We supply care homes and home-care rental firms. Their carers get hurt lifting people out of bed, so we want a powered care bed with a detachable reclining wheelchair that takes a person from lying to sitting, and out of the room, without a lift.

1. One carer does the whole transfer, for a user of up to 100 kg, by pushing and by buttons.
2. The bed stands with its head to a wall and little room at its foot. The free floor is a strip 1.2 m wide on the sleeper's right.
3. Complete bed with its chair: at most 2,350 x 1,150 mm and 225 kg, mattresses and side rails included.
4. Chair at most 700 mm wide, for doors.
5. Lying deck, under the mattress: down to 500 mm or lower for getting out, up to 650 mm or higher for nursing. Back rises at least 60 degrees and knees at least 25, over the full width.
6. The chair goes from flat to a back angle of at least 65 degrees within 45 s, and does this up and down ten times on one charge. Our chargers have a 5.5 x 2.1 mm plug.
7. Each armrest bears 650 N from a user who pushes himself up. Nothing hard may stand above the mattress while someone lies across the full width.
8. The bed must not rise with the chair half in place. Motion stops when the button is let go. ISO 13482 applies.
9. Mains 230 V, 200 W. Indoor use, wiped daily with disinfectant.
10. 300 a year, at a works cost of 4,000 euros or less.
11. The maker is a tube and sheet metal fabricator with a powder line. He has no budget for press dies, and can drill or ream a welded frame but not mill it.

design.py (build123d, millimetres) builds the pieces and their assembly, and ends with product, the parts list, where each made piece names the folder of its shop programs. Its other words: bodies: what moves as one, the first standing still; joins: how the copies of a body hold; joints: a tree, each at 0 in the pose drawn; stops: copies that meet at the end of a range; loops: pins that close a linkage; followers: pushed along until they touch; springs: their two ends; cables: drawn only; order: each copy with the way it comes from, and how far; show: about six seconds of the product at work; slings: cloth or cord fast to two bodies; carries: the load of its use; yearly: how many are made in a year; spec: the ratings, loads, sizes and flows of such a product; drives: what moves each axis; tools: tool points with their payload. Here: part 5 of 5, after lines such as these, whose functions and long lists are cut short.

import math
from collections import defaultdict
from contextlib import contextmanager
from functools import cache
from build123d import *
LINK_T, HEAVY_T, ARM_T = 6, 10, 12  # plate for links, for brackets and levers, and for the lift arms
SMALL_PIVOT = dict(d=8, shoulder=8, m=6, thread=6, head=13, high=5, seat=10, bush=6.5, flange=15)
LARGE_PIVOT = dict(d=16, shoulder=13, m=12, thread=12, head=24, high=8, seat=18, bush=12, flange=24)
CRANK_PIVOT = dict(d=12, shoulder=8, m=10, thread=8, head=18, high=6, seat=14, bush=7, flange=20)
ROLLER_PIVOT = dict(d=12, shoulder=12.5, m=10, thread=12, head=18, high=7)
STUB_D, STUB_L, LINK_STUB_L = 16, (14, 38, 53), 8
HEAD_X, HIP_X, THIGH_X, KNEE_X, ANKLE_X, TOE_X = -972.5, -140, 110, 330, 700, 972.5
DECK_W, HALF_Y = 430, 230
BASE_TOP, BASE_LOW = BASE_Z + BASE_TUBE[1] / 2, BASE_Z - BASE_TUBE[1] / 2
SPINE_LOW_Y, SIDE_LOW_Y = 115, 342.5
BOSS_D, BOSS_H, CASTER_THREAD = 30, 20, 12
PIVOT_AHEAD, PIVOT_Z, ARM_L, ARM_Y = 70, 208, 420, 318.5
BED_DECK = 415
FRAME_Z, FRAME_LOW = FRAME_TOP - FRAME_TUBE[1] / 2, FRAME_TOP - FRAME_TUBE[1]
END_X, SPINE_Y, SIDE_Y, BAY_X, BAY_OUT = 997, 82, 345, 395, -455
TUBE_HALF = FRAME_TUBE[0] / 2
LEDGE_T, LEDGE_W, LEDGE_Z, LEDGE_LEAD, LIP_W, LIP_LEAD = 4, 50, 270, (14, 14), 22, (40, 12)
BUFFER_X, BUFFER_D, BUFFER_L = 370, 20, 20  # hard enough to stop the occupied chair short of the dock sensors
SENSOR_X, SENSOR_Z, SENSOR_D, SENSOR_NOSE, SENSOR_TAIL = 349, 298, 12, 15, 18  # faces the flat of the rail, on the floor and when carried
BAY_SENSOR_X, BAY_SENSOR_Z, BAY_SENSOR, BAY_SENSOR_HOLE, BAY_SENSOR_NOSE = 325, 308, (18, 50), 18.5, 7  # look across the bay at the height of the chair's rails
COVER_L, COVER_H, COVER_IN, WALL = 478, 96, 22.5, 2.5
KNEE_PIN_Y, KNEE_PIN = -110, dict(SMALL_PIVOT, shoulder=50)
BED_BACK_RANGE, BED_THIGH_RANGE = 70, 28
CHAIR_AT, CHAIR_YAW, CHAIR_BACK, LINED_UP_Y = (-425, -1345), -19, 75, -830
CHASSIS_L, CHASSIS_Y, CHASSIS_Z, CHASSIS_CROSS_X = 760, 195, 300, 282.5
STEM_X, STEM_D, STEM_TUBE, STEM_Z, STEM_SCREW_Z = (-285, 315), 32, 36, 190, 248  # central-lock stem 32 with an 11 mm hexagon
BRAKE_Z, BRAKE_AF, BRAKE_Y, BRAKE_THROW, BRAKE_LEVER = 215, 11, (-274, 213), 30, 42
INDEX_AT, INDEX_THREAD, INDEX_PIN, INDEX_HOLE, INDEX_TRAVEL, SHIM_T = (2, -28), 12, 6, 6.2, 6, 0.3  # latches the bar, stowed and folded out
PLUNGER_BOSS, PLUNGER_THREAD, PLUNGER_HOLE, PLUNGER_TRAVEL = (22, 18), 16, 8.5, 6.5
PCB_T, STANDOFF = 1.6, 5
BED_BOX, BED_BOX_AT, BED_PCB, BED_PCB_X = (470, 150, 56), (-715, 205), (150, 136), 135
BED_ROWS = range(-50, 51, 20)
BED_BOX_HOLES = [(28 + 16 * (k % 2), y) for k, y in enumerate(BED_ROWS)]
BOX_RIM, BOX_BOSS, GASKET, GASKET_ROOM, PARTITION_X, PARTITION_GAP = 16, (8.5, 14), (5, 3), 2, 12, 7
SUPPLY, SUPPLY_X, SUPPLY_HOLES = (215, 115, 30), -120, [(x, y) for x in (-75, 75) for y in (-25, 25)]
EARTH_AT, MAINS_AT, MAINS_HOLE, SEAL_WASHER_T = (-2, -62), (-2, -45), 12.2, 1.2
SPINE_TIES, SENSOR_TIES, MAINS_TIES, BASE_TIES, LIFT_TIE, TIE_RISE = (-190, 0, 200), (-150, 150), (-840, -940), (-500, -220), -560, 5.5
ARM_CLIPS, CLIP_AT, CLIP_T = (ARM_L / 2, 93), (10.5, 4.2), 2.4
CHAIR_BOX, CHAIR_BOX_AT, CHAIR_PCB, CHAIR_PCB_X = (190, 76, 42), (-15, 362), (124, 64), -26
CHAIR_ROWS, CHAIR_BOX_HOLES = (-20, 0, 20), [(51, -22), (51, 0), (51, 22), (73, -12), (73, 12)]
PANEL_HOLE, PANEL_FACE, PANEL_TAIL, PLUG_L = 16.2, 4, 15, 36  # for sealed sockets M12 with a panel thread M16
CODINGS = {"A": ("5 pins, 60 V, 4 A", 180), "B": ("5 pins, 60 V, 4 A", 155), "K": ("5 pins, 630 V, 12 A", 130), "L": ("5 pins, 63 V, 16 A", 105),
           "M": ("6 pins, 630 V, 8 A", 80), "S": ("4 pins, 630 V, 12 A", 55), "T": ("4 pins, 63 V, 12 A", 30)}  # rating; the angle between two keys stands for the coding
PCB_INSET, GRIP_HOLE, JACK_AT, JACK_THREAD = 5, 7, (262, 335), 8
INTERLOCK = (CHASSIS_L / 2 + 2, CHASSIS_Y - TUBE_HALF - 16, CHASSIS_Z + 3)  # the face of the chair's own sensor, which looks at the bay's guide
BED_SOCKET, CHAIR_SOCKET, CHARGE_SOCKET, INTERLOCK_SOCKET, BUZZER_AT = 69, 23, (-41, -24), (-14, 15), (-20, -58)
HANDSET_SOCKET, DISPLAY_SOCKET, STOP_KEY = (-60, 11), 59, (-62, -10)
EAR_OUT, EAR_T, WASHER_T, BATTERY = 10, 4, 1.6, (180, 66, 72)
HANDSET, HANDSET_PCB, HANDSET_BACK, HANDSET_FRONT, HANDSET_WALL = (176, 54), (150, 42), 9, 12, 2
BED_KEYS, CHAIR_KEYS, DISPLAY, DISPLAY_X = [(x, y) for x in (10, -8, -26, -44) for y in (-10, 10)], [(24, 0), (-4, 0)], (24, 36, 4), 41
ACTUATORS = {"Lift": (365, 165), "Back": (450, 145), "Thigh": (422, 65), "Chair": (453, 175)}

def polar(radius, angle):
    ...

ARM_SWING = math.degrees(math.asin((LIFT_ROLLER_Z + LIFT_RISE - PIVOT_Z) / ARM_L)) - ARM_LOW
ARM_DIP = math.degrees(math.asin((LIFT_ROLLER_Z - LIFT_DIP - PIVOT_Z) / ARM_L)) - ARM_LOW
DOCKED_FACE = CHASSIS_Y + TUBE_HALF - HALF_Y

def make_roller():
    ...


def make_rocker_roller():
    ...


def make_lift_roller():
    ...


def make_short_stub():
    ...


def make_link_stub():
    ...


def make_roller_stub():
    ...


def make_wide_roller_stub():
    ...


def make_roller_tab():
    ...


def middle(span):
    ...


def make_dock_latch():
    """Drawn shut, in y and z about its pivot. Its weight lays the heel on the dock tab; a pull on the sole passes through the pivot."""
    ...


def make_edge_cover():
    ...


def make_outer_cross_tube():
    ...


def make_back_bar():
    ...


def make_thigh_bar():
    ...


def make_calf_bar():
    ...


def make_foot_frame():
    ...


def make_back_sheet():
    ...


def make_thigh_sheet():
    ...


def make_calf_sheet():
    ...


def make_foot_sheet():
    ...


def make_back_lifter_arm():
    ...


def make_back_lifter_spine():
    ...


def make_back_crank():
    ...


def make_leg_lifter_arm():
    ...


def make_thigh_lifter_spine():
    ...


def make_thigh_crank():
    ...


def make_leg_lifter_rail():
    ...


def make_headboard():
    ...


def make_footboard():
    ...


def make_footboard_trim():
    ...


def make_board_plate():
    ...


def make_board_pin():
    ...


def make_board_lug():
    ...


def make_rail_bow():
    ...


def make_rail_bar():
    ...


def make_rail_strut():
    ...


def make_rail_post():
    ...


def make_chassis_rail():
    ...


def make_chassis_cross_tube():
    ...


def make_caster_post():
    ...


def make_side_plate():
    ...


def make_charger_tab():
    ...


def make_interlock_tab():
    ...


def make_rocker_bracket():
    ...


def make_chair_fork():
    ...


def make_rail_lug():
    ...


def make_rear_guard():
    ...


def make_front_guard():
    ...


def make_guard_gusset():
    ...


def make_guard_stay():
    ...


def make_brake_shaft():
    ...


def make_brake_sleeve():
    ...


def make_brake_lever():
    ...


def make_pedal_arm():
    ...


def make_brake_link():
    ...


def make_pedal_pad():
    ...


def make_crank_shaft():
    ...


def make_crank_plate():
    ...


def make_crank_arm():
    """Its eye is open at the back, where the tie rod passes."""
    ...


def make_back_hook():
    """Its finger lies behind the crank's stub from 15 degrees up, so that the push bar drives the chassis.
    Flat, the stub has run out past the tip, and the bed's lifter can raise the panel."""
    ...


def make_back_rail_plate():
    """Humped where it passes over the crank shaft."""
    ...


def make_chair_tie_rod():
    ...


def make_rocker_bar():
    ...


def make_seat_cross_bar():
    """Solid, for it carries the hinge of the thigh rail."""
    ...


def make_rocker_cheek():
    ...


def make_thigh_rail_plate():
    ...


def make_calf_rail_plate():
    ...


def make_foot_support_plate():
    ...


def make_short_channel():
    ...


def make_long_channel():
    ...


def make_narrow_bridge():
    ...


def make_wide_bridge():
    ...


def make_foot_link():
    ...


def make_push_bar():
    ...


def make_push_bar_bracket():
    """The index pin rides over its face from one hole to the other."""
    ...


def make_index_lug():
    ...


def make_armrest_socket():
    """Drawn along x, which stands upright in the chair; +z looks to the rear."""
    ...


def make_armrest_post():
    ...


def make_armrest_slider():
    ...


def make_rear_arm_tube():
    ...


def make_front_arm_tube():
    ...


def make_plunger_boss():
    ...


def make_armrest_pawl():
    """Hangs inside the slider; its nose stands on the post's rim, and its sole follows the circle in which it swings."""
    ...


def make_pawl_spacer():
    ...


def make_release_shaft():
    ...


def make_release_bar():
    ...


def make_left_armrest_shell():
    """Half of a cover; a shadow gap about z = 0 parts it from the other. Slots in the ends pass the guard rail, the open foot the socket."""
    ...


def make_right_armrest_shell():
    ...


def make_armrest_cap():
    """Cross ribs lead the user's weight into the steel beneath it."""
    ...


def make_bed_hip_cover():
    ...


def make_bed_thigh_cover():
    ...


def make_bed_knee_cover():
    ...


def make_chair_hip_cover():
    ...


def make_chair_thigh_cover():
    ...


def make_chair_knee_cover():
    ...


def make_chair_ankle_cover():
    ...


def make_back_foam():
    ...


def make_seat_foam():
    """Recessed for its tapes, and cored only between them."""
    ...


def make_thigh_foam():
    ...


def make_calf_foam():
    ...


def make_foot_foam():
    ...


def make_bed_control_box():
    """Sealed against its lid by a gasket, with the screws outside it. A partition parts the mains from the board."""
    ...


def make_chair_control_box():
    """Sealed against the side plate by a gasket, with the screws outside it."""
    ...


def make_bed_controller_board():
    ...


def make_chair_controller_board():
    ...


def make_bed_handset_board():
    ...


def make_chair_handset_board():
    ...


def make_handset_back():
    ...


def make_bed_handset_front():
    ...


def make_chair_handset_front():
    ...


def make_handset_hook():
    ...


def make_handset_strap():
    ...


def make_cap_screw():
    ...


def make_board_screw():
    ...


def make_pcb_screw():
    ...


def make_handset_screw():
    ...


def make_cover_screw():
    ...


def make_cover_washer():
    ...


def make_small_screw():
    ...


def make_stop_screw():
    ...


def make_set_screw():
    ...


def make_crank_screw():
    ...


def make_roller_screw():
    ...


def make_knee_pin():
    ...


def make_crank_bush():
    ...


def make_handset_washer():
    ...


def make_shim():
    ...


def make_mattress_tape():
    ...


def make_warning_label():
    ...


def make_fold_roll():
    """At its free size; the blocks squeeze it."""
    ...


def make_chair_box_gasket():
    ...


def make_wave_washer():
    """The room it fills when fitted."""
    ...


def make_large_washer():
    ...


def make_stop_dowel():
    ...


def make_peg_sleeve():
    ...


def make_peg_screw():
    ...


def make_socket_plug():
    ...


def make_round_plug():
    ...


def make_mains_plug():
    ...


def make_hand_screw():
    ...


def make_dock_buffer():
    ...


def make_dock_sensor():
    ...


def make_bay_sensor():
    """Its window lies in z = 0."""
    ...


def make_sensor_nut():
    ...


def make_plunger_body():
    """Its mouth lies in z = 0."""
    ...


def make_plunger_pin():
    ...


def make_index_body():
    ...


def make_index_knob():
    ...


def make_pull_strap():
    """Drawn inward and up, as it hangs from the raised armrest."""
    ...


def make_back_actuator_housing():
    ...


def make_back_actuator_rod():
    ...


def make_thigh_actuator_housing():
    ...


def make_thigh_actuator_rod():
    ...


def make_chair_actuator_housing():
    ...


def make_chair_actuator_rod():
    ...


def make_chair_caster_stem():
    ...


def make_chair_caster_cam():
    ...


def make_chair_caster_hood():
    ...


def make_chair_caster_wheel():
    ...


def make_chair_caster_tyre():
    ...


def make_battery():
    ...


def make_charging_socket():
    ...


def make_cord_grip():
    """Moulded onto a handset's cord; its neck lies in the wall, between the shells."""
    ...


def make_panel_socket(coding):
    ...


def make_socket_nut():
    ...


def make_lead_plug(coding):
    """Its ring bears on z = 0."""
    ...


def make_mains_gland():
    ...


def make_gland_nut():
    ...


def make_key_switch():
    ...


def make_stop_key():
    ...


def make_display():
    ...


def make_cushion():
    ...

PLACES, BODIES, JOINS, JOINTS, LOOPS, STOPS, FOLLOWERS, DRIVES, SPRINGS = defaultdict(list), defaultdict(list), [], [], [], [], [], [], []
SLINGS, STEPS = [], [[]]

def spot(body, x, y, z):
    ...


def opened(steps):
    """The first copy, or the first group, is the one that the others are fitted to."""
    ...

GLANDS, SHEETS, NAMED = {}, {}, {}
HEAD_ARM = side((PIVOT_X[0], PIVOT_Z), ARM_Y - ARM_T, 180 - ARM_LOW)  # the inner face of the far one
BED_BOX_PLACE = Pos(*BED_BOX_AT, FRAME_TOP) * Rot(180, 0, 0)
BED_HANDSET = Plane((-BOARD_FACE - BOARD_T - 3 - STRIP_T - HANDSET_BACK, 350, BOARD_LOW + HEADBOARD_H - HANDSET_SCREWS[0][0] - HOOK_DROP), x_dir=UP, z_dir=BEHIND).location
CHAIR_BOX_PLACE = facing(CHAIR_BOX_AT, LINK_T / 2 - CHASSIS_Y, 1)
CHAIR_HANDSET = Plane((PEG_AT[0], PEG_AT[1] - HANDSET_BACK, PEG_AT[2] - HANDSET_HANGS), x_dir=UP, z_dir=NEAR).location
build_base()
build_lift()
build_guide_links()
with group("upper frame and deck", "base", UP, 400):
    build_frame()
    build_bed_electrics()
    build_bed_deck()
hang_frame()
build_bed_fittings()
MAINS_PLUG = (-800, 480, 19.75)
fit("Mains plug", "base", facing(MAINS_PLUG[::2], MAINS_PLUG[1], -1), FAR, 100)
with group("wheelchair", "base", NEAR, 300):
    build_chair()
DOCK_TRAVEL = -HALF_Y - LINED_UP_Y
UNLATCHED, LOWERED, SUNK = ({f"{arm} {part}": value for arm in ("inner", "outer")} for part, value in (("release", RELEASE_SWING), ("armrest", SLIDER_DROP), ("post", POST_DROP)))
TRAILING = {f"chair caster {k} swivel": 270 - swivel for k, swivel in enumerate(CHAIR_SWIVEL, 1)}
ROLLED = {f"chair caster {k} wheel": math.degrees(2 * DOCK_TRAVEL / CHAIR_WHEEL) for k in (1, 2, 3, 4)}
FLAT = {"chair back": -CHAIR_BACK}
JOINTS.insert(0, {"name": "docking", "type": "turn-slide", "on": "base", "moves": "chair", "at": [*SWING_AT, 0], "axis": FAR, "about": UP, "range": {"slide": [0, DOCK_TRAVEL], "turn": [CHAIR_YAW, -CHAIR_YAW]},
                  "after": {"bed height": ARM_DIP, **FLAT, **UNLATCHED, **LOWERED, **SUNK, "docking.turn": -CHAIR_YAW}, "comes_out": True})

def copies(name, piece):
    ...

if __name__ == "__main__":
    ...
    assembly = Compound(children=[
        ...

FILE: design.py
        *copies("Bed control box", make_bed_control_box()),  # Bed control box
        *copies("Panel socket A", make_panel_socket("A")),  # Panel socket A
        *copies("Panel socket B", make_panel_socket("B")),  # Panel socket B
        *copies("Panel socket K", make_panel_socket("K")),  # Panel socket K
        *copies("Panel socket L", make_panel_socket("L")),  # Panel socket L
        *copies("Panel socket M", make_panel_socket("M")),  # Panel socket M
        *copies("Panel socket S", make_panel_socket("S")),  # Panel socket S
        *copies("Panel socket T", make_panel_socket("T")),  # Panel socket T
        *copies("Socket nut", make_socket_nut()),  # Socket nut
        *copies("Bed controller board", make_bed_controller_board()),  # Bed controller board
        *copies("Pcb screw", make_pcb_screw()),  # Pcb screw
        *copies("Mains gland", make_mains_gland()),  # Mains gland
        *copies("Gland nut", make_gland_nut()),  # Gland nut
        *copies("Lead plug A", make_lead_plug("A")),  # Lead plug A
        *copies("Lead plug B", make_lead_plug("B")),  # Lead plug B
        *copies("Lead plug K", make_lead_plug("K")),  # Lead plug K
        *copies("Lead plug L", make_lead_plug("L")),  # Lead plug L
        *copies("Lead plug M", make_lead_plug("M")),  # Lead plug M
        *copies("Lead plug S", make_lead_plug("S")),  # Lead plug S
        *copies("Lead plug T", make_lead_plug("T")),  # Lead plug T
        *copies("Back bar", make_back_bar()),  # Back bar
        *copies("Outer cross tube", make_outer_cross_tube()),  # Outer cross tube
        *copies("Back sheet", make_back_sheet()),  # Back sheet
        *copies("Back lifter arm", make_back_lifter_arm()),  # Back lifter arm
        *copies("Back lifter spine", make_back_lifter_spine()),  # Back lifter spine
        *copies("Back crank", make_back_crank()),  # Back crank
        *copies("Back actuator housing", make_back_actuator_housing()),  # Back actuator housing
        *copies("Back actuator rod", make_back_actuator_rod()),  # Back actuator rod
        *copies("Thigh bar", make_thigh_bar()),  # Thigh bar
        *copies("Thigh sheet", make_thigh_sheet()),  # Thigh sheet
        *copies("Leg lifter arm", make_leg_lifter_arm()),  # Leg lifter arm
        *copies("Thigh lifter spine", make_thigh_lifter_spine()),  # Thigh lifter spine
        *copies("Thigh crank", make_thigh_crank()),  # Thigh crank
        *copies("Roller tab", make_roller_tab()),  # Roller tab
        *copies("Knee pin", make_knee_pin()),  # Knee pin
        *copies("Thigh actuator housing", make_thigh_actuator_housing()),  # Thigh actuator housing
        *copies("Thigh actuator rod", make_thigh_actuator_rod()),  # Thigh actuator rod
        *copies("Calf bar", make_calf_bar()),  # Calf bar
        *copies("Calf sheet", make_calf_sheet()),  # Calf sheet
        *copies("Leg lifter rail", make_leg_lifter_rail()),  # Leg lifter rail
        *copies("Roller", make_roller()),  # Roller
        *copies("Foot frame", make_foot_frame()),  # Foot frame
        *copies("Foot sheet", make_foot_sheet()),  # Foot sheet
        *copies("Lift roller", make_lift_roller()),  # Lift roller
        *copies("Roller screw", make_roller_screw()),  # Roller screw
        *copies("Edge cover", make_edge_cover()),  # Edge cover
        *copies("Cover washer", make_cover_washer()),  # Cover washer
        *copies("Cover screw", make_cover_screw()),  # Cover screw
        *copies("Dock buffer", make_dock_buffer()),  # Dock buffer
        *copies("Dock sensor", make_dock_sensor()),  # Dock sensor
        *copies("Dock latch", make_dock_latch()),  # Dock latch
        *copies("Bay sensor", make_bay_sensor()),  # Bay sensor
        *copies("Sensor nut", make_sensor_nut()),  # Sensor nut
        *copies("Socket plug", make_socket_plug()),  # Socket plug
        *copies("Headboard", make_headboard()),  # Headboard
        *copies("Board lug", make_board_lug()),  # Board lug
        *copies("Board plate", make_board_plate()),  # Board plate
        *copies("Board pin", make_board_pin()),  # Board pin
        *copies("Board screw", make_board_screw()),  # Board screw
        *copies("Hand screw", make_hand_screw()),  # Hand screw
        *copies("Footboard", make_footboard()),  # Footboard
        *copies("Footboard trim", make_footboard_trim()),  # Footboard trim
        *copies("Rail bow", make_rail_bow()),  # Rail bow
        *copies("Rail bar", make_rail_bar()),  # Rail bar
        *copies("Rail strut", make_rail_strut()),  # Rail strut
        *copies("Rail post", make_rail_post()),  # Rail post
        *copies("Bed handset front", make_bed_handset_front()),  # Bed handset front
        *copies("Display", make_display()),  # Display
        *copies("Bed handset board", make_bed_handset_board()),  # Bed handset board
        *copies("Key switch", make_key_switch()),  # Key switch
        *copies("Stop key", make_stop_key()),  # Stop key
        *copies("Cord grip", make_cord_grip()),  # Cord grip
        *copies("Bed handset back", make_handset_back()),  # Bed handset back
        *copies("Handset hook", make_handset_hook()),  # Handset hook
        *copies("Handset washer", make_handset_washer()),  # Handset washer
        *copies("Handset screw", make_handset_screw()),  # Handset screw
        *copies("Mattress tape", make_mattress_tape()),  # Mattress tape
        *copies("Back foam", make_back_foam()),  # Back foam
        *copies("Fold roll", make_fold_roll()),  # Fold roll
        *copies("Seat foam", make_seat_foam()),  # Seat foam
        *copies("Thigh foam", make_thigh_foam()),  # Thigh foam
        *copies("Calf foam", make_calf_foam()),  # Calf foam
        *copies("Foot foam", make_foot_foam()),  # Foot foam
        *copies("Bed hip cover", make_bed_hip_cover()),  # Bed hip cover
        *copies("Bed thigh cover", make_bed_thigh_cover()),  # Bed thigh cover
        *copies("Bed knee cover", make_bed_knee_cover()),  # Bed knee cover
        *copies("Cushion", make_cushion()),  # Cushion
        *copies("Mains plug", make_mains_plug()),  # Mains plug
        *copies("Chassis rail", make_chassis_rail()),  # Chassis rail
        *copies("Chassis cross tube", make_chassis_cross_tube()),  # Chassis cross tube
        *copies("Caster post", make_caster_post()),  # Caster post
        *copies("Guard stay", make_guard_stay()),  # Guard stay
        *copies("Rear guard", make_rear_guard()),  # Rear guard
        *copies("Armrest socket", make_armrest_socket()),  # Armrest socket
        *copies("Front guard", make_front_guard()),  # Front guard
        *copies("Guard gusset", make_guard_gusset()),  # Guard gusset
        *copies("Short stub", make_short_stub()),  # Short stub
        *copies("Plunger boss", make_plunger_boss()),  # Plunger boss
        *copies("Chair fork", make_chair_fork()),  # Chair fork
        *copies("Charger tab", make_charger_tab()),  # Charger tab
        *copies("Interlock tab", make_interlock_tab()),  # Interlock tab
        *copies("Rocker bracket", make_rocker_bracket()),  # Rocker bracket
        *copies("Side plate", make_side_plate()),  # Side plate
        *copies("Rail lug", make_rail_lug()),  # Rail lug
        *copies("Seat cross bar", make_seat_cross_bar()),  # Seat cross bar
        *copies("Crank bush", make_crank_bush()),  # Crank bush
        *copies("Crank screw", make_crank_screw()),  # Crank screw
        *copies("Charging socket", make_charging_socket()),  # Charging socket
        *copies("Chair box gasket", make_chair_box_gasket()),  # Chair box gasket
        *copies("Chair control box", make_chair_control_box()),  # Chair control box
        *copies("Chair controller board", make_chair_controller_board()),  # Chair controller board
        *copies("Battery", make_battery()),  # Battery
        *copies("Back rail plate", make_back_rail_plate()),  # Back rail plate
        *copies("Narrow bridge", make_narrow_bridge()),  # Narrow bridge
        *copies("Long channel", make_long_channel()),  # Long channel
        *copies("Push bar bracket", make_push_bar_bracket()),  # Push bar bracket
        *copies("Roller stub", make_roller_stub()),  # Roller stub
        *copies("Back hook", make_back_hook()),  # Back hook
        *copies("Small screw", make_small_screw()),  # Small screw
        *copies("Push bar", make_push_bar()),  # Push bar
        *copies("Index lug", make_index_lug()),  # Index lug
        *copies("Index body", make_index_body()),  # Index body
        *copies("Index knob", make_index_knob()),  # Index knob
        *copies("Round plug", make_round_plug()),  # Round plug
        *copies("Shim", make_shim()),  # Shim
        *copies("Wave washer", make_wave_washer()),  # Wave washer
        *copies("Crank shaft", make_crank_shaft()),  # Crank shaft
        *copies("Crank arm", make_crank_arm()),  # Crank arm
        *copies("Crank plate", make_crank_plate()),  # Crank plate
        *copies("Rocker bar", make_rocker_bar()),  # Rocker bar
        *copies("Rocker cheek", make_rocker_cheek()),  # Rocker cheek
        *copies("Wide roller stub", make_wide_roller_stub()),  # Wide roller stub
        *copies("Rocker roller", make_rocker_roller()),  # Rocker roller
        *copies("Thigh rail plate", make_thigh_rail_plate()),  # Thigh rail plate
        *copies("Short channel", make_short_channel()),  # Short channel
        *copies("Link stub", make_link_stub()),  # Link stub
        *copies("Calf rail plate", make_calf_rail_plate()),  # Calf rail plate
        *copies("Wide bridge", make_wide_bridge()),  # Wide bridge
        *copies("Foot support plate", make_foot_support_plate()),  # Foot support plate
        *copies("Foot link", make_foot_link()),  # Foot link
        *copies("Chair tie rod", make_chair_tie_rod()),  # Chair tie rod
        *copies("Chair actuator housing", make_chair_actuator_housing()),  # Chair actuator housing
        *copies("Chair actuator rod", make_chair_actuator_rod()),  # Chair actuator rod
        *copies("Brake link", make_brake_link()),  # Brake link
        *copies("Brake lever", make_brake_lever()),  # Brake lever
        *copies("Set screw", make_set_screw()),  # Set screw
        *copies("Chair caster stem", make_chair_caster_stem()),  # Chair caster stem
        *copies("Chair caster cam", make_chair_caster_cam()),  # Chair caster cam
        *copies("Chair caster hood", make_chair_caster_hood()),  # Chair caster hood
        *copies("Chair caster wheel", make_chair_caster_wheel()),  # Chair caster wheel
        *copies("Chair caster tyre", make_chair_caster_tyre()),  # Chair caster tyre
        *copies("Brake shaft", make_brake_shaft()),  # Brake shaft
        *copies("Brake sleeve", make_brake_sleeve()),  # Brake sleeve
        *copies("Pedal arm", make_pedal_arm()),  # Pedal arm
        *copies("Pedal pad", make_pedal_pad()),  # Pedal pad
        *copies("Armrest slider", make_armrest_slider()),  # Armrest slider
        *copies("Rear arm tube", make_rear_arm_tube()),  # Rear arm tube
        *copies("Front arm tube", make_front_arm_tube()),  # Front arm tube
        *copies("Armrest post", make_armrest_post()),  # Armrest post
        *copies("Stop dowel", make_stop_dowel()),  # Stop dowel
        *copies("Left armrest shell", make_left_armrest_shell()),  # Left armrest shell
        *copies("Peg sleeve", make_peg_sleeve()),  # Peg sleeve
        *copies("Large washer", make_large_washer()),  # Large washer
        *copies("Peg screw", make_peg_screw()),  # Peg screw
        *copies("Right armrest shell", make_right_armrest_shell()),  # Right armrest shell
        *copies("Armrest pawl", make_armrest_pawl()),  # Armrest pawl
        *copies("Pawl spacer", make_pawl_spacer()),  # Pawl spacer
        *copies("Release shaft", make_release_shaft()),  # Release shaft
        *copies("Release bar", make_release_bar()),  # Release bar
        *copies("Armrest cap", make_armrest_cap()),  # Armrest cap
        *copies("Warning label", make_warning_label()),  # Warning label
        *copies("Cap screw", make_cap_screw()),  # Cap screw
        *copies("Stop screw", make_stop_screw()),  # Stop screw
        *copies("Plunger body", make_plunger_body()),  # Plunger body
        *copies("Plunger pin", make_plunger_pin()),  # Plunger pin
        *copies("Pull strap", make_pull_strap()),  # Pull strap
        *copies("Chair hip cover", make_chair_hip_cover()),  # Chair hip cover
        *copies("Chair thigh cover", make_chair_thigh_cover()),  # Chair thigh cover
        *copies("Chair knee cover", make_chair_knee_cover()),  # Chair knee cover
        *copies("Chair ankle cover", make_chair_ankle_cover()),  # Chair ankle cover
        *copies("Chair handset front", make_chair_handset_front()),  # Chair handset front
        *copies("Chair handset board", make_chair_handset_board()),  # Chair handset board
        *copies("Chair handset back", make_handset_back()),  # Chair handset back
        *copies("Handset strap", make_handset_strap()),  # Handset strap
    ])

# ======== The product ========
STEEL, STRONG, SHEET, TOUGH, ACETAL = "mild steel S235", "structural steel S355", "steel DC01", "alloy steel 42CrMo4", "acetal (POM)"
BROWN, BLACK, SLATE, TAUPE, CREAM, ZINC = "#2b2020 paint", "#1b1b1d paint", "#2e3136 paint", "#67584c plastic", "#efe6c4 plastic", "zinc steel"
MADE = {
    (STEEL, BROWN): """Caster boss, Dish post, Dish rim, Pivot eye, Guide lug, Frame far rail, Frame head rail, Frame foot rail, Frame end tube, Frame bay tube,
        Frame near cross tube, Frame far cross tube, Seat bearer, Hinge lug, Actuator fork, Outrigger, Rail holder, Holder end, Dock tab, Dock keeper, Roller tab, Armrest socket,
        Splice plate, Catch plate, Catch lug, Latch lug, Latch striker""",
    (STRONG, BROWN): """Base beam, Base rail, Base cross tube, Base bay rail, Base brace, Lift fork, Lift bracket, Torque tube, Lift arm, Tie crank, Lift crank, Lift tie tube, Guide link,
        Frame spine, Lift channel, Rail socket, Back lifter arm, Back lifter spine, Back crank, Leg lifter arm, Thigh lifter spine, Thigh crank, Leg lifter rail""",
    (STEEL, BLACK): """Dish floor, Board lug, Control box lid, Caster post, Side plate, Chair fork, Rail lug, Guard stay, Brake lever, Brake link, Chair tie rod, Short stub, Roller stub,
        Wide roller stub, Narrow bridge, Wide bridge, Push bar bracket, Index lug, Plunger boss, Release shaft, Release bar, Bay guide, Guard gusset, Charger tab, Interlock tab""",
    (STRONG, BLACK): """Bay ledge, Board plate, Board pin, Rear guard, Front guard, Pedal arm, Crank shaft, Crank plate, Crank arm, Rocker bar, Rocker cheek, Back rail plate, Thigh rail plate,
        Calf rail plate, Foot support plate, Short channel, Long channel, Push bar, Rear arm tube, Front arm tube, Back hook, Foot link, Link stub, Exit catch, Chassis rail,
        Chassis cross tube, Rocker bracket, Armrest slider""",
    (STEEL, SLATE): "Outer cross tube, Inner cross tube, Seat bar, Thigh bar, Calf bar, Foot frame",
    (STRONG, SLATE): "Back bar, Seat cross bar",
    (SHEET, SLATE): "Back sheet, Seat sheet, Thigh sheet, Calf sheet, Foot sheet, Handset strap",
    (SHEET, "#45423c paint"): "Head tray, Foot tray",
    (SHEET, "#e4e2da paint"): "Handset hook",
    (STRONG, "#6b5a50 paint"): "Rail bow, Rail bar, Rail strut, Rail post",
    (STEEL, ZINC): "Brake sleeve, Armrest pawl, Pawl spacer, Dock latch",
    (STEEL, "brass"): "Dock pad",
    (TOUGH, ZINC): "Pivot pin, Brake shaft",
    ("spring steel", "steel"): "Catch spring",
    ("aluminium 6063-T6", "aluminium"): "Armrest post, Footboard trim",
    (ACETAL, "white plastic"): "Roller",
    ("phosphor bronze", "bronze"): "Lift roller, Rocker roller",
    ("plywood", "mahogany"): "Headboard, Footboard",
    ("ABS", TAUPE): "Edge cover, Left armrest shell, Right armrest shell",
    ("ABS", "#4a3f3e plastic"): "Armrest cap",
    ("ABS", "#e4e2da plastic"): "Bed handset front, Bed handset back",
    ("ABS", "#303032 plastic"): "Chair handset front, Chair handset back",
    ("PC-ABS V0", "black plastic"): "Bed control box, Chair control box",
    ("rubber EPDM", "black rubber"): "Pedal pad",
    ("foam", CREAM): "Back foam, Seat foam, Thigh foam, Calf foam, Foot foam",
    ("fabric", CREAM): "Bed hip cover, Bed thigh cover, Bed knee cover, Chair hip cover, Chair thigh cover, Chair knee cover, Chair ankle cover",
    ("FR4", "green"): "Bed controller board, Chair controller board, Bed handset board, Chair handset board",
}
PIECES = {name: {"folder": name.lower().replace(" ", "_"), "material": material, "finish": finish}
          for (material, finish), names in MADE.items() for name in (" ".join(n.split()) for n in names.split(","))}
PIECES["Bed handset back"]["folder"] = PIECES["Chair handset back"]["folder"] = "handset_back"
PIECES["Catch lug"]["folder"] = PIECES["Latch lug"]["folder"] = "rail_lug"


def thread(d, pitch, start, end, male=True):
    return {"male": male, "d": d, "pitch": pitch, "from": start, "to": end}


def bought(name, material, finish, grams, *threads, **more):
    return {"bought": name, "material": material, "finish": finish, "grams": grams, **({"threads": list(threads)} if threads else {}), **more}


for unit, (closed, stroke) in ACTUATORS.items():
    rating = "10000 N, 3 mm/s" if unit == "Lift" else "6000 N, 5 mm/s"
    rating += ", push only" * (unit != "Chair")  # the bed sinks by its weight alone: on an obstacle the rod leaves its nut
    sold = f"electric linear actuator 24 V, {rating}, 4 A, stroke {stroke}, {closed} pin to pin, with Hall encoder and end switches"
    PIECES.update({f"{unit} actuator housing": bought(sold, "aluminium, zinc and steel", "#2a2a2c paint", round(3.2 * closed + 215)),
                   f"{unit} actuator rod": bought(sold, "stainless steel", "chrome", round(3.9 * closed - 900))})

BED_CASTER, CHAIR_CASTER = "twin-wheel castor 100, M12, brake, 100 kg", "central-lock castor 150, stem 32, hexagon 11, cam with detent, 100 kg"
PLUNGER, INDEX_PLUNGER = "spring plunger M16x1.5, pin 8 with a 90 degree cone, stroke 6.5, 3 to 6 N, thread lock", "index plunger M12x1.5, pin 6, stroke 6, with spring"
ORIGIN = (0, 0, 0)
for coding, (rating, angle) in CODINGS.items():
    PIECES[f"Panel socket {coding}"] = bought(f"circular connector M12, {coding}-coded, {rating}, panel, front mount, IP67", "brass, nickel plated", "nickel", 20,
                                              thread(16, 1.5, ORIGIN, (0, 0, -PANEL_TAIL)), thread(12, 1, (0, 0, PANEL_FACE), (0, 0, PANEL_FACE - 9), False))
    PIECES[f"Lead plug {coding}"] = bought(f"circular cable plug M12, {coding}-coded, {rating}, moulded onto its lead, IP67", "polyurethane and brass", "black plastic", 14, thread(12, 1, ORIGIN, (0, 0, -8)))
PIECES.update({
    "Frame screw": {"bought": "TAPPING 4.2x13"}, "Board screw": {"bought": "TAPPING 4.2x25"}, "Cap screw": {"bought": "TAPPING 4.2x32"},
    "Pcb screw": {"bought": "TAPPING 2.9x9.5"}, "Handset screw": {"bought": "TAPPING 2.9x19"}, "Button screw": {"bought": "ISO7380 M6x10"},
    "Cover screw": {"bought": "ISO7380 M6x12"}, "Cover washer": {"bought": "ISO7089 M6"}, "Small screw": {"bought": "ISO7380 M4x6"},
    "Stop screw": {"bought": "ISO4762 M6x18"}, "Set screw": {"bought": "ISO4026 M5x8"}, "E clip": {"bought": "DIN6799 8"},
    "Charging socket": {"bought": "JACK 5.5x2.1"}, "Supply screw": {"bought": "ISO7380 M4x8"}, "Catch screw": {"bought": "ISO7380 M4x10"},
    "Frame bolt": {"bought": "ISO7380 M8x16"}, "Pad screw": {"bought": "ISO10642 M4x8"}, "Mains gland": {"bought": "GLAND M12"},
    "Gland nut": bought("lock nut M12x1.5 for a cable gland", "pa6", "black plastic", 0.8, thread(12, 1.5, ORIGIN, (0, 0, 5), False)),
    "Sealing washer": bought("washer 4.1 x 9 x 1.2 with a bonded EPDM seal", "stainless steel", "stainless steel", 0.3),
    "Box gasket": bought("self-adhesive sealing strip 5 x 3, closed-cell EPDM foam", "foam", "black rubber", 3),
    "Chair box gasket": bought("self-adhesive sealing strip 3 x 3, closed-cell EPDM foam", "foam", "black rubber", 1),
    "Socket nut": bought("lock nut M16x1.5, 19 across flats", "brass, nickel plated", "nickel", 2.8, thread(16, 1.5, ORIGIN, (0, 0, 3), False)),
    "Cable clip": bought("P-clip for a cable of 6, hole 6.6", "pa6", "black plastic", 0.9),
    "Tray screw": bought("wing screw M4 x 8 with a collar", ZINC, ZINC, 5, thread(4, 0.7, ORIGIN, (0, 0, -8))),
    "Tray rib": bought("self-adhesive bumper strip 120 x 12 x 5", "rubber", "black rubber", 8),
    "Rail bumper": bought("self-adhesive ribbed bumper strip 210 x 22 x 10", "rubber", "black rubber", 52),
    "Mattress tape": bought("self-adhesive hook and loop tape 20 x 90, both halves", "pa6 fabric", "black fabric", 2),
    "Warning label": bought("self-adhesive polycarbonate label 160 x 16, printed on its underside: Flat outside the bed, do not lie on the chair, nor sit or lean on its ends", "polycarbonate", "#f2c200 plastic", 0.9),
    "Fold roll": bought("round profile 100 of soft polyurethane foam, 35 kg/m3, cut to 400", "foam", CREAM, 108),
    "Knee pin": bought("shoulder screw 8 x 50, M6 x 6, 12.9, zinc flake, thread lock", "alloy steel 12.9", ZINC, 26, thread(6, 1, ORIGIN, (0, 0, -KNEE_PIN["thread"]))),
    "Hinge screw": bought("shoulder screw 8 x 8, M6 x 6, 12.9, zinc flake, thread lock", "alloy steel 12.9", ZINC, 9, thread(6, 1, ORIGIN, (0, 0, -SMALL_PIVOT["thread"]))),
    "Lift screw": bought("shoulder screw 16 x 13, M12 x 12, 12.9, zinc flake, thread lock", "alloy steel 12.9", ZINC, 57, thread(12, 1.75, ORIGIN, (0, 0, -LARGE_PIVOT["thread"]))),
    "Crank screw": bought("shoulder screw 12 x 8, M10 x 8, 12.9, zinc flake, thread lock", "alloy steel 12.9", ZINC, 23, thread(10, 1.5, ORIGIN, (0, 0, -CRANK_PIVOT["thread"]))),
    "Roller screw": bought("shoulder screw 12 x 12.5, M10 x 12, 12.9, zinc flake, thread lock", "alloy steel 12.9", ZINC, 31, thread(10, 1.5, ORIGIN, (0, 0, -ROLLER_PIVOT["thread"]))),
    "Earth screw": {"bought": "ISO7380 M4x8"}, "Earth nut": {"bought": "ISO4032 M4"}, "Handset washer": {"bought": "ISO7089 M3"},
    "Earth lug": bought("toothed ring terminal M4 for the earth wire", "copper, tinned", "nickel", 0.7),
    "Wave washer": bought("wave spring washer 8.4 x 14 x 0.2, free height 1.6, 30 N at 0.7", "spring steel", "steel", 0.15),
    "Shim": bought("shim ring DIN988 8 x 14 x 0.3", "steel", "steel", 0.25),
    "Cable tie": bought("push-mount cable tie for a hole of 6.6", "pa6", "black plastic", 0.4),
    "Hinge bush": bought("flanged plain bush 8 x 10 x 6.5, flange 15, plastic", "filled pa6 with solid lubricant", "dark grey plastic", 0.45),
    "Lift bush": bought("flanged plain bush 16 x 18 x 12, flange 24, plastic", "filled pa6 with solid lubricant", "dark grey plastic", 1.3),
    "Crank bush": bought("flanged plain bush 12 x 14 x 7, flange 20, steel-backed, PTFE lined", "steel, bronze and PTFE", "steel", 3.3),
    "Large washer": bought("large washer ISO7093 M4", ZINC, ZINC, 0.8),
    "Stop dowel": bought("slotted spring pin ISO8752 4 x 52", "spring steel", "steel", 3.3),
    "Rivet nut": bought("steel rivet nut M8 x 18, flat head 15", ZINC, ZINC, 5, thread(8, 1.25, (0, 0, -6), (0, 0, -16.4), False)),
    "Peg sleeve": bought("spacer tube 8 x 4.3 x 15", "pa6", "black plastic", 0.6), "Peg screw": {"bought": "TAPPING 4.2x32"},
    "Socket plug": bought("ribbed tube end plug for tube 24 x 2", "polyethylene", "#6b4a30 plastic", 2),
    "Round plug": bought("tube end plug for tube 19 x 1.2", "polyethylene", "black plastic", 1),
    "Mains plug": bought("moulded mains plug with earth, 250 V 10 A, on a cord 3 x 0.75", "pvc and brass", "black plastic", 40),
    "Dock sensor": bought("inductive proximity switch M12, 24 V, NPN, NO and NC, range 10", "brass, nickel plated", "nickel", 25, thread(SENSOR_D, 1, ORIGIN, (0, 0, -SENSOR_TAIL))),
    "Bay sensor": bought("time-of-flight light switch M18 x 50, 24 V, NPN, on while nothing lies within 600, IP67", "brass, nickel plated", "nickel", 35,
                         thread(BAY_SENSOR[0], 1, (0, 0, -0.5), (0, 0, 5 - BAY_SENSOR[1]))),
    "Sensor nut": bought("lock nut M18x1, 24 across flats", "brass, nickel plated", "nickel", 8, thread(BAY_SENSOR[0], 1, ORIGIN, (0, 0, 4), False)),
    "Hand screw": bought("thumb screw with a wing knob M8 x 20", "steel and pa6", "black plastic", 14, thread(8, 1.25, ORIGIN, (0, 0, -20))),
    "Base plug": bought("tube end plug for tube 40 x 25 x 2", "polyethylene", "black plastic", 6),
    "Frame plug": bought("tube end plug for tube 50 x 25 x 2", "polyethylene", "black plastic", 8),
    "Tie plug": bought("tube end plug for tube 20 x 20 x 1.5", "polyethylene", "black plastic", 2),
    "Dock buffer": bought("polyurethane buffer 20 x 20, 90 Shore A, stud M6", "polyurethane rubber", "black rubber", 14, thread(6, 1, ORIGIN, (0, 0, -6))),
    "Plunger body": bought(PLUNGER, ZINC, ZINC, 28, thread(PLUNGER_THREAD, 1.5, ORIGIN, (0, 0, PLUNGER_BOSS[1] + 6))), "Plunger pin": bought(PLUNGER, "hardened steel", "steel", 7),
    "Index body": bought(INDEX_PLUNGER, ZINC, ZINC, 15, thread(INDEX_THREAD, 1.5, ORIGIN, (0, 0, -STUB_L[0]))),
    "Index knob": bought(INDEX_PLUNGER, "steel pin with a pa6 knob", "black plastic", 14),
    "Pull strap": bought("webbing strap 25 x 1 with an eyelet and a hook and loop tab, 300 long", "polyester fabric", "#67584c fabric", 6),
    "Bed caster stem": bought(BED_CASTER, ZINC, ZINC, 80, thread(12, 1.75, ORIGIN, (0, 0, BOSS_H - 2))), "Bed caster hood": bought(BED_CASTER, "pa6", "#8d8984 plastic", 170),
    "Bed caster wheels": bought(BED_CASTER, "pa6", "#8d8984 plastic", 180), "Bed caster tyre": bought(BED_CASTER, "polyurethane", "#232324 plastic", 38),
    "Chair caster stem": bought(CHAIR_CASTER, ZINC, ZINC, 330, thread(6, 1, (STEM_D / 2, 0, STEM_SCREW_Z - STEM_Z), (STEM_D / 2 - 12, 0, STEM_SCREW_Z - STEM_Z), False)),
    "Chair caster cam": bought(CHAIR_CASTER, ZINC, ZINC, 40), "Chair caster hood": bought(CHAIR_CASTER, "pa6", "#aaa398 plastic", 330),
    "Chair caster wheel": bought(CHAIR_CASTER, "pa6", "#aaa398 plastic", 220), "Chair caster tyre": bought(CHAIR_CASTER, "polyurethane", "#2b2b2d plastic", 190),
    "Power supply": bought("enclosed power supply 230 V to 24 V 200 W, 8.8 A, fused, 215 x 115 x 30", "aluminium", "aluminium", 660, *[thread(4, 0.7, (x, y, 0), (x, y, 6), False) for x, y in SUPPLY_HOLES]),
    "Battery": bought("sealed lead battery pack 24 V 2 Ah, fused, with brackets", "lead in ABS", "black plastic", 2400),
    "Cord grip": bought("strain relief moulded onto a cord of 4, for a hole of 7", "pvc", "black plastic", 1),
    "Stop key": bought("latching push switch 6 x 6 with a round cap 11, 100 mA", "plastic and brass", "red plastic", 1),
    "Key switch": bought("tact switch 6 x 6 with a round cap 11, 50 mA", "plastic and brass", "grey plastic", 0.8),
    "Display": bought("liquid crystal display module 36 x 24, I2C, 5 V, with backlight", "glass", "#8fa58f plastic", 8),
    "Cushion": bought("cushion 400 x 440", "foam", "#6d5a4e fabric", 450, prop=True),
})


def cable(d, *runs, finish="black rubber"):
    """Each run is a body and the points at which the cable is held on it."""
    held = [(body, Vector(spot(body, *point))) for body, *points in runs for point in points]
    points = [point for body, point in held]
    ways = [((b - here).normalized() + (here - a).normalized()).normalized() for a, here, b in zip(points, points[1:], points[2:])]
    ways = [(points[1] - points[0]).normalized(), *ways, (points[-1] - points[-2]).normalized()]
    return {"d": d, "finish": finish, "through": [[body, [round(v, 2) for v in point], [round(v, 3) for v in along]] for (body, point), along in zip(held, ways)]}


def within(place, *points):
    return [tuple((place * Pos(*point)).position) for point in points]


def pigtail(body, place, size, hole, socket):
    """Inside a box, from a socket on the board to a socket in the floor."""
    level = size[2] - WALL - STANDOFF - 3 - PCB_T - 8
    between = ((socket[0] + hole[0]) / 2, (socket[1] + hole[1]) / 2, level - 13)
    return cable(3, (body, *within(place, (*socket, level), (*socket, level - 4), between, (*hole, level - 4), (*hole, size[2] - PANEL_TAIL))), finish="grey plastic")


def plug_tail(place, size, hole):
    end = size[2] + PANEL_FACE + PLUG_L
    return within(place, (*hole, end), (*hole, end + 8))


def bed_lead(k, s=1):
    """From its plug, down and up again toward s times x."""
    tail = plug_tail(BED_BOX_PLACE, BED_BOX, BED_BOX_HOLES[k])
    x, y, z = tail[-1]
    return [*tail, (x + s * 20, y, z - 20), (x + s * 41, y, z), (x + s * 56, y, z + 22)]


def chair_lead(k):
    return plug_tail(CHAIR_BOX_PLACE, CHAIR_BOX, CHAIR_BOX_HOLES[k])


def tied(ties, y, z):
    """Straight through each tie, in their order."""
    s = math.copysign(20, ties[-1] - ties[0])
    return [(x + d, y, z) for x in ties for d in (-s, s)]


def gland(name):
    return (f"{name} actuator", *within(GLANDS[name], (0, 0, -25), (0, 0, 0)))


def coil(spine, radius=10, pitch=7):
    """Four points to a turn of the spring cord."""
    path = Edge.make_spline([Vector(point) for point in spine])
    count = int(4 * path.length / pitch)
    frames = [path.location_at(k / count, x_dir=(1, 0, 0)) for k in range(count + 1)]
    return [tuple((frame * Pos(*polar(radius, 90 * k))).position) for k, frame in enumerate(frames)]


FRAME, TERMINALS = "upper frame", SUPPLY_X + SUPPLY[0] / 2 - 8
SPINE_RUN, BASE_RUN = tied(SPINE_TIES, SPINE_Y - TUBE_HALF - TIE_RISE, FRAME_Z), tied(BASE_TIES, SIDE_LOW_Y, BASE_LOW - TIE_RISE)
SENSOR_RUN, MAINS_RUN = (tied(ties, SPINE_Y, FRAME_LOW - TIE_RISE) for ties in (SENSOR_TIES, MAINS_TIES))
RAIL_RUN = [(LIFT_TIE + d, SIDE_Y - TUBE_HALF - TIE_RISE, FRAME_Z) for d in (15, -15)]
# The lift's lead goes from above the head arm's pivot to the arm's middle, and back to the pivot: both lengths stay the same at every height.
ARM_RUN = within(HEAD_ARM, (ARM_L / 2 - 10, -30, 10), (ARM_L / 2 + 32, -12, 6), *[(x + d, *CLIP_AT) for x in ARM_CLIPS for d in (14, -14)])
SENSOR_END = {e: [(e * SENSOR_X, DOCKED_FACE + BUFFER_L + SENSOR_TAIL + d, SENSOR_Z) for d in (14, 0)] for e in (-1, 1)}
BAY_SENSOR_END = {e: [(e * BAY_SENSOR_X, SPINE_Y - TUBE_HALF - BAY_SENSOR_NOSE + BAY_SENSOR[1] + d, BAY_SENSOR_Z) for d in (3, 0)] for e in (-1, 1)}
BAY_RUN = tied(SENSOR_TIES, SPINE_Y + TUBE_HALF + TIE_RISE, FRAME_Z)
INTERLOCK_END = [(INTERLOCK[0] - SENSOR_NOSE - SENSOR_TAIL - d, *INTERLOCK[1:]) for d in (12, 0)]
HANDSET_CORD = [(-HANDSET[0] / 2 - 35, 0, 0), (-HANDSET[0] / 2 - 20, 0, 0), (-HANDSET[0] / 2 + 4, 0, 0), (-HANDSET_PCB[0] / 2 - 1, 6, 3.8), (HANDSET_SOCKET[0] - 4, HANDSET_SOCKET[1], 4.2)]
BED_PIGTAILS = [*[(BED_SOCKET, y) for y in BED_ROWS[1:]], (BED_SOCKET + 8, BED_ROWS[-1])]

CHAIR_PIGTAILS = [*[(CHAIR_SOCKET, y) for y in CHAIR_ROWS], CHARGE_SOCKET, INTERLOCK_SOCKET]

# Supply rails and drivers
#   Bed, 230 V 1 A: plug, cord, gland, fused power supply. An earth wire leads from its terminal to a bare stud on the lid, whose tapping screws bond the frame.
#     The cord is tied to the spine and drops to the floor at the head end, clear of the lift.
#   Bed, 24 V 8.8 A: power supply, controller board. A master relay feeds three reversing relay pairs, one for each actuator
#     (4 A, one at a time). Each actuator's lead has 2 motor and 3 Hall cores.
#   Bed, 5 V 0.2 A: regulator on the controller board, for the processor, the Hall encoders, the handset and its display.
#     Two dock sensors and two bay sensors take 24 V, and each pulls an input low; at each end of the bay they share a plug with a forked lead.
#     The bed rises from the dip only while both dock sensors see the chair home, or both bay sensors see the bay clear to 75 beyond the ledges.
#     A chair anywhere between, or a broken lead, bars the lift and sounds the buzzer.
#   Chair, 24 V 2 Ah: fused battery, controller board, master relay, one reversing pair, actuator (4 A). 5 V as on the bed.
#     The charging socket feeds the battery through the board's fuse. The chair's own dock sensor is fed by the master relay;
#     its shut output lets the actuator run, so that the bay's wall, or a broken lead, bars it.
#   Stop: on each handset a latching stop key opens the RUN core, which drops the master relay whatever the other keys and the processor do.
CABLES = [
    cable(6, (FRAME, *within(BED_BOX_PLACE, (TERMINALS, MAINS_AT[1], 19), (MAINS_AT[0] - 5, MAINS_AT[1], 25), (*MAINS_AT, 42), (*MAINS_AT, BED_BOX[2] + 30)), (-735, 238, 236), (-775, 140, 262), *MAINS_RUN, (-984, 82, 255)),
          ("base", (-985, 85, 40), (-940, 60, 3), (-850, 20, 3), (-790, 90, 3), (-860, 190, 3), (-810, 310, 4), *[(MAINS_PLUG[0], MAINS_PLUG[1] - back, MAINS_PLUG[2]) for back in (80, 62)])),
    cable(4, (FRAME, *within(BED_BOX_PLACE, (TERMINALS, 10, 18), (-4, 6, 10), (PARTITION_X, 0, PARTITION_GAP / 2), (45, -25, 8), (BED_SOCKET, BED_ROWS[0], 22), (BED_SOCKET, BED_ROWS[0], 34))), finish="red plastic"),
    cable(3, (FRAME, *within(BED_BOX_PLACE, (TERMINALS, -18, 17), (-6, -22, 13), (EARTH_AT[0], -36, 4), (EARTH_AT[0], EARTH_AT[1] + 12, 2))), finish="#9ab82a plastic"),
    *[pigtail(FRAME, BED_BOX_PLACE, BED_BOX, hole, socket) for hole, socket in zip(BED_BOX_HOLES, BED_PIGTAILS)],
    cable(6, (FRAME, *bed_lead(0), (-560, 256, 274), (-480, 264, 268), (-400, 285, 245)), gland("bed thigh")),
    cable(6, (FRAME, *bed_lead(1), (-560, 242, 262), (-505, 280, 262), (-505, 312, 300), *RAIL_RUN, (-630, 308, 308), (-690, 300, 280)), ("head arms", *ARM_RUN),
          ("base", (-596, 275, 250), (-632, 268, 205), (-642, 272, 155), (-618, 290, 130), (-565, 330, 131), *BASE_RUN, (-110, 330, 131), (-30, 285, 130), (0, 222, 130), (-18, 178, 119)), gland("lift")),
    cable(6, (FRAME, *bed_lead(2), (-440, 140, 280), (-340, 92, 280), (-295, 64, 281), (-255, 62, 296), *SPINE_RUN, (260, 62, 310), (295, 62, 286), (328, 76, 270), (360, 104, 260), (388, 138, 244)), gland("bed back")),
    cable(4, (FRAME, *bed_lead(3, -1), (-940, 260, 250), (-1030, 310, 238), (-1054, 345, 300), *within(BED_HANDSET, *HANDSET_CORD)), finish="light grey plastic"),
    cable(4, (FRAME, *bed_lead(4), (-450, 120, 272), (-375, 85, 276), (-SENSOR_X - 2, 52, 290), *SENSOR_END[-1])),
    cable(4, (FRAME, *bed_lead(5), (-450, 104, 266), (-300, 86, 272), *SENSOR_RUN, (300, 80, 284), (SENSOR_X - 4, 52, 292), *SENSOR_END[1])),
    cable(4, (FRAME, *bed_lead(4), (-450, 128, 278), (-390, 140, 286), (-345, 136, 304), *BAY_SENSOR_END[-1])),
    cable(4, (FRAME, *bed_lead(5), (-450, 110, 268), (-330, 106, 278), (-250, 102, 302), *BAY_RUN, (255, 104, 314), (295, 122, 309), (313, 127, 308), *BAY_SENSOR_END[1])),
    cable(2, (FRAME, *within(BED_HANDSET, (DISPLAY_X + 4, 0, 6), (DISPLAY_X + 9, 0, 4.4), (DISPLAY_SOCKET - 4, 0, 4.2))), finish="grey plastic"),
    *[pigtail("chair", CHAIR_BOX_PLACE, CHAIR_BOX, hole, socket) for hole, socket in zip(CHAIR_BOX_HOLES, CHAIR_PIGTAILS)],
    cable(5, ("chair", *chair_lead(0), (36, 0, 388), (36, 100, 380), (36, CHASSIS_Y - LINK_T / 2 - BATTERY[2], 378))),
    cable(6, ("chair", *chair_lead(1), (45, -75, 345), (95, -70, 300), (200, -70, 200), (268, -38, 140)), gland("chair")),
    cable(4, ("chair", *chair_lead(2), (43, -86, 318), (92, -110, 260), (150, -170, 208), *coil([(168, -212, 205), (158, -245, 182), (135, -264, 125), (114, -284, 118), (104, -290, 180), (110, -290, 330)]), (125, -291, 375)),
          ("chair outer armrest", *within(CHAIR_HANDSET, *HANDSET_CORD))),
    cable(4, ("chair", *chair_lead(3), (77, -84, 370), (130, -105, 350), (225, -140, 338), *[(JACK_AT[0], d - CHASSIS_Y - LINK_T / 2, JACK_AT[1]) for d in (26, 13)])),
    cable(4, ("chair", *chair_lead(4), (59, -70, 372), (57, 0, 390), (61, 85, 386), (110, 140, 350), (200, 174, 326), (295, 172, 325), *INTERLOCK_END)),
]

product = {
    "name": "Robotic care bed with a detachable reclining wheelchair",
    "yearly": 300,
    "pieces": PIECES,
    "bodies": dict(BODIES),
    "joins": JOINS,
    "joints": JOINTS,
    "stops": STOPS,
    "loops": LOOPS,
    "followers": FOLLOWERS,
    "springs": SPRINGS,
    "slings": SLINGS,
    "drives": DRIVES,
    "tools": [{"on": SHEETS["upper frame", "seat"], "at": [middle((HIP_X, THIGH_X)), HALF_Y, BED_DECK], "payload_kg": 100},
              {"on": "Bay ledge-1", "at": [LEDGE_W / 2 - BAY_X, -HALF_Y, LEDGE_Z], "payload_kg": 64}],  # the user, and the docked chair with its mattress
    "carries": [{"on": [SHEETS["upper frame", "seat"]], "newtons": 1000}, {"on": [SHEETS["chair", "seat"]], "newtons": 1000}],
    "cables": CABLES,
    "order": opened(STEPS[0]),
    "show": [
        {"move": {"bed height": ARM_SWING, "bed back": 60, "bed thigh": BED_THIGH_RANGE, **FLAT, **UNLATCHED}, "seconds": 2},
        {"move": {"bed height": ARM_DIP, "bed back": 0, "bed thigh": 0, **LOWERED}, "seconds": 1.6},
        {"move": {"docking.turn": -CHAIR_YAW, **SUNK, **TRAILING}, "seconds": 1.3},
        {"move": {"docking.slide": DOCK_TRAVEL, **ROLLED}, "seconds": 1.5},
        {"move": {"brake": BRAKE_THROW}, "seconds": 0.4},
    ],
    "spec": {"grams": 179000, "volts": 230, "watts": 200},
}
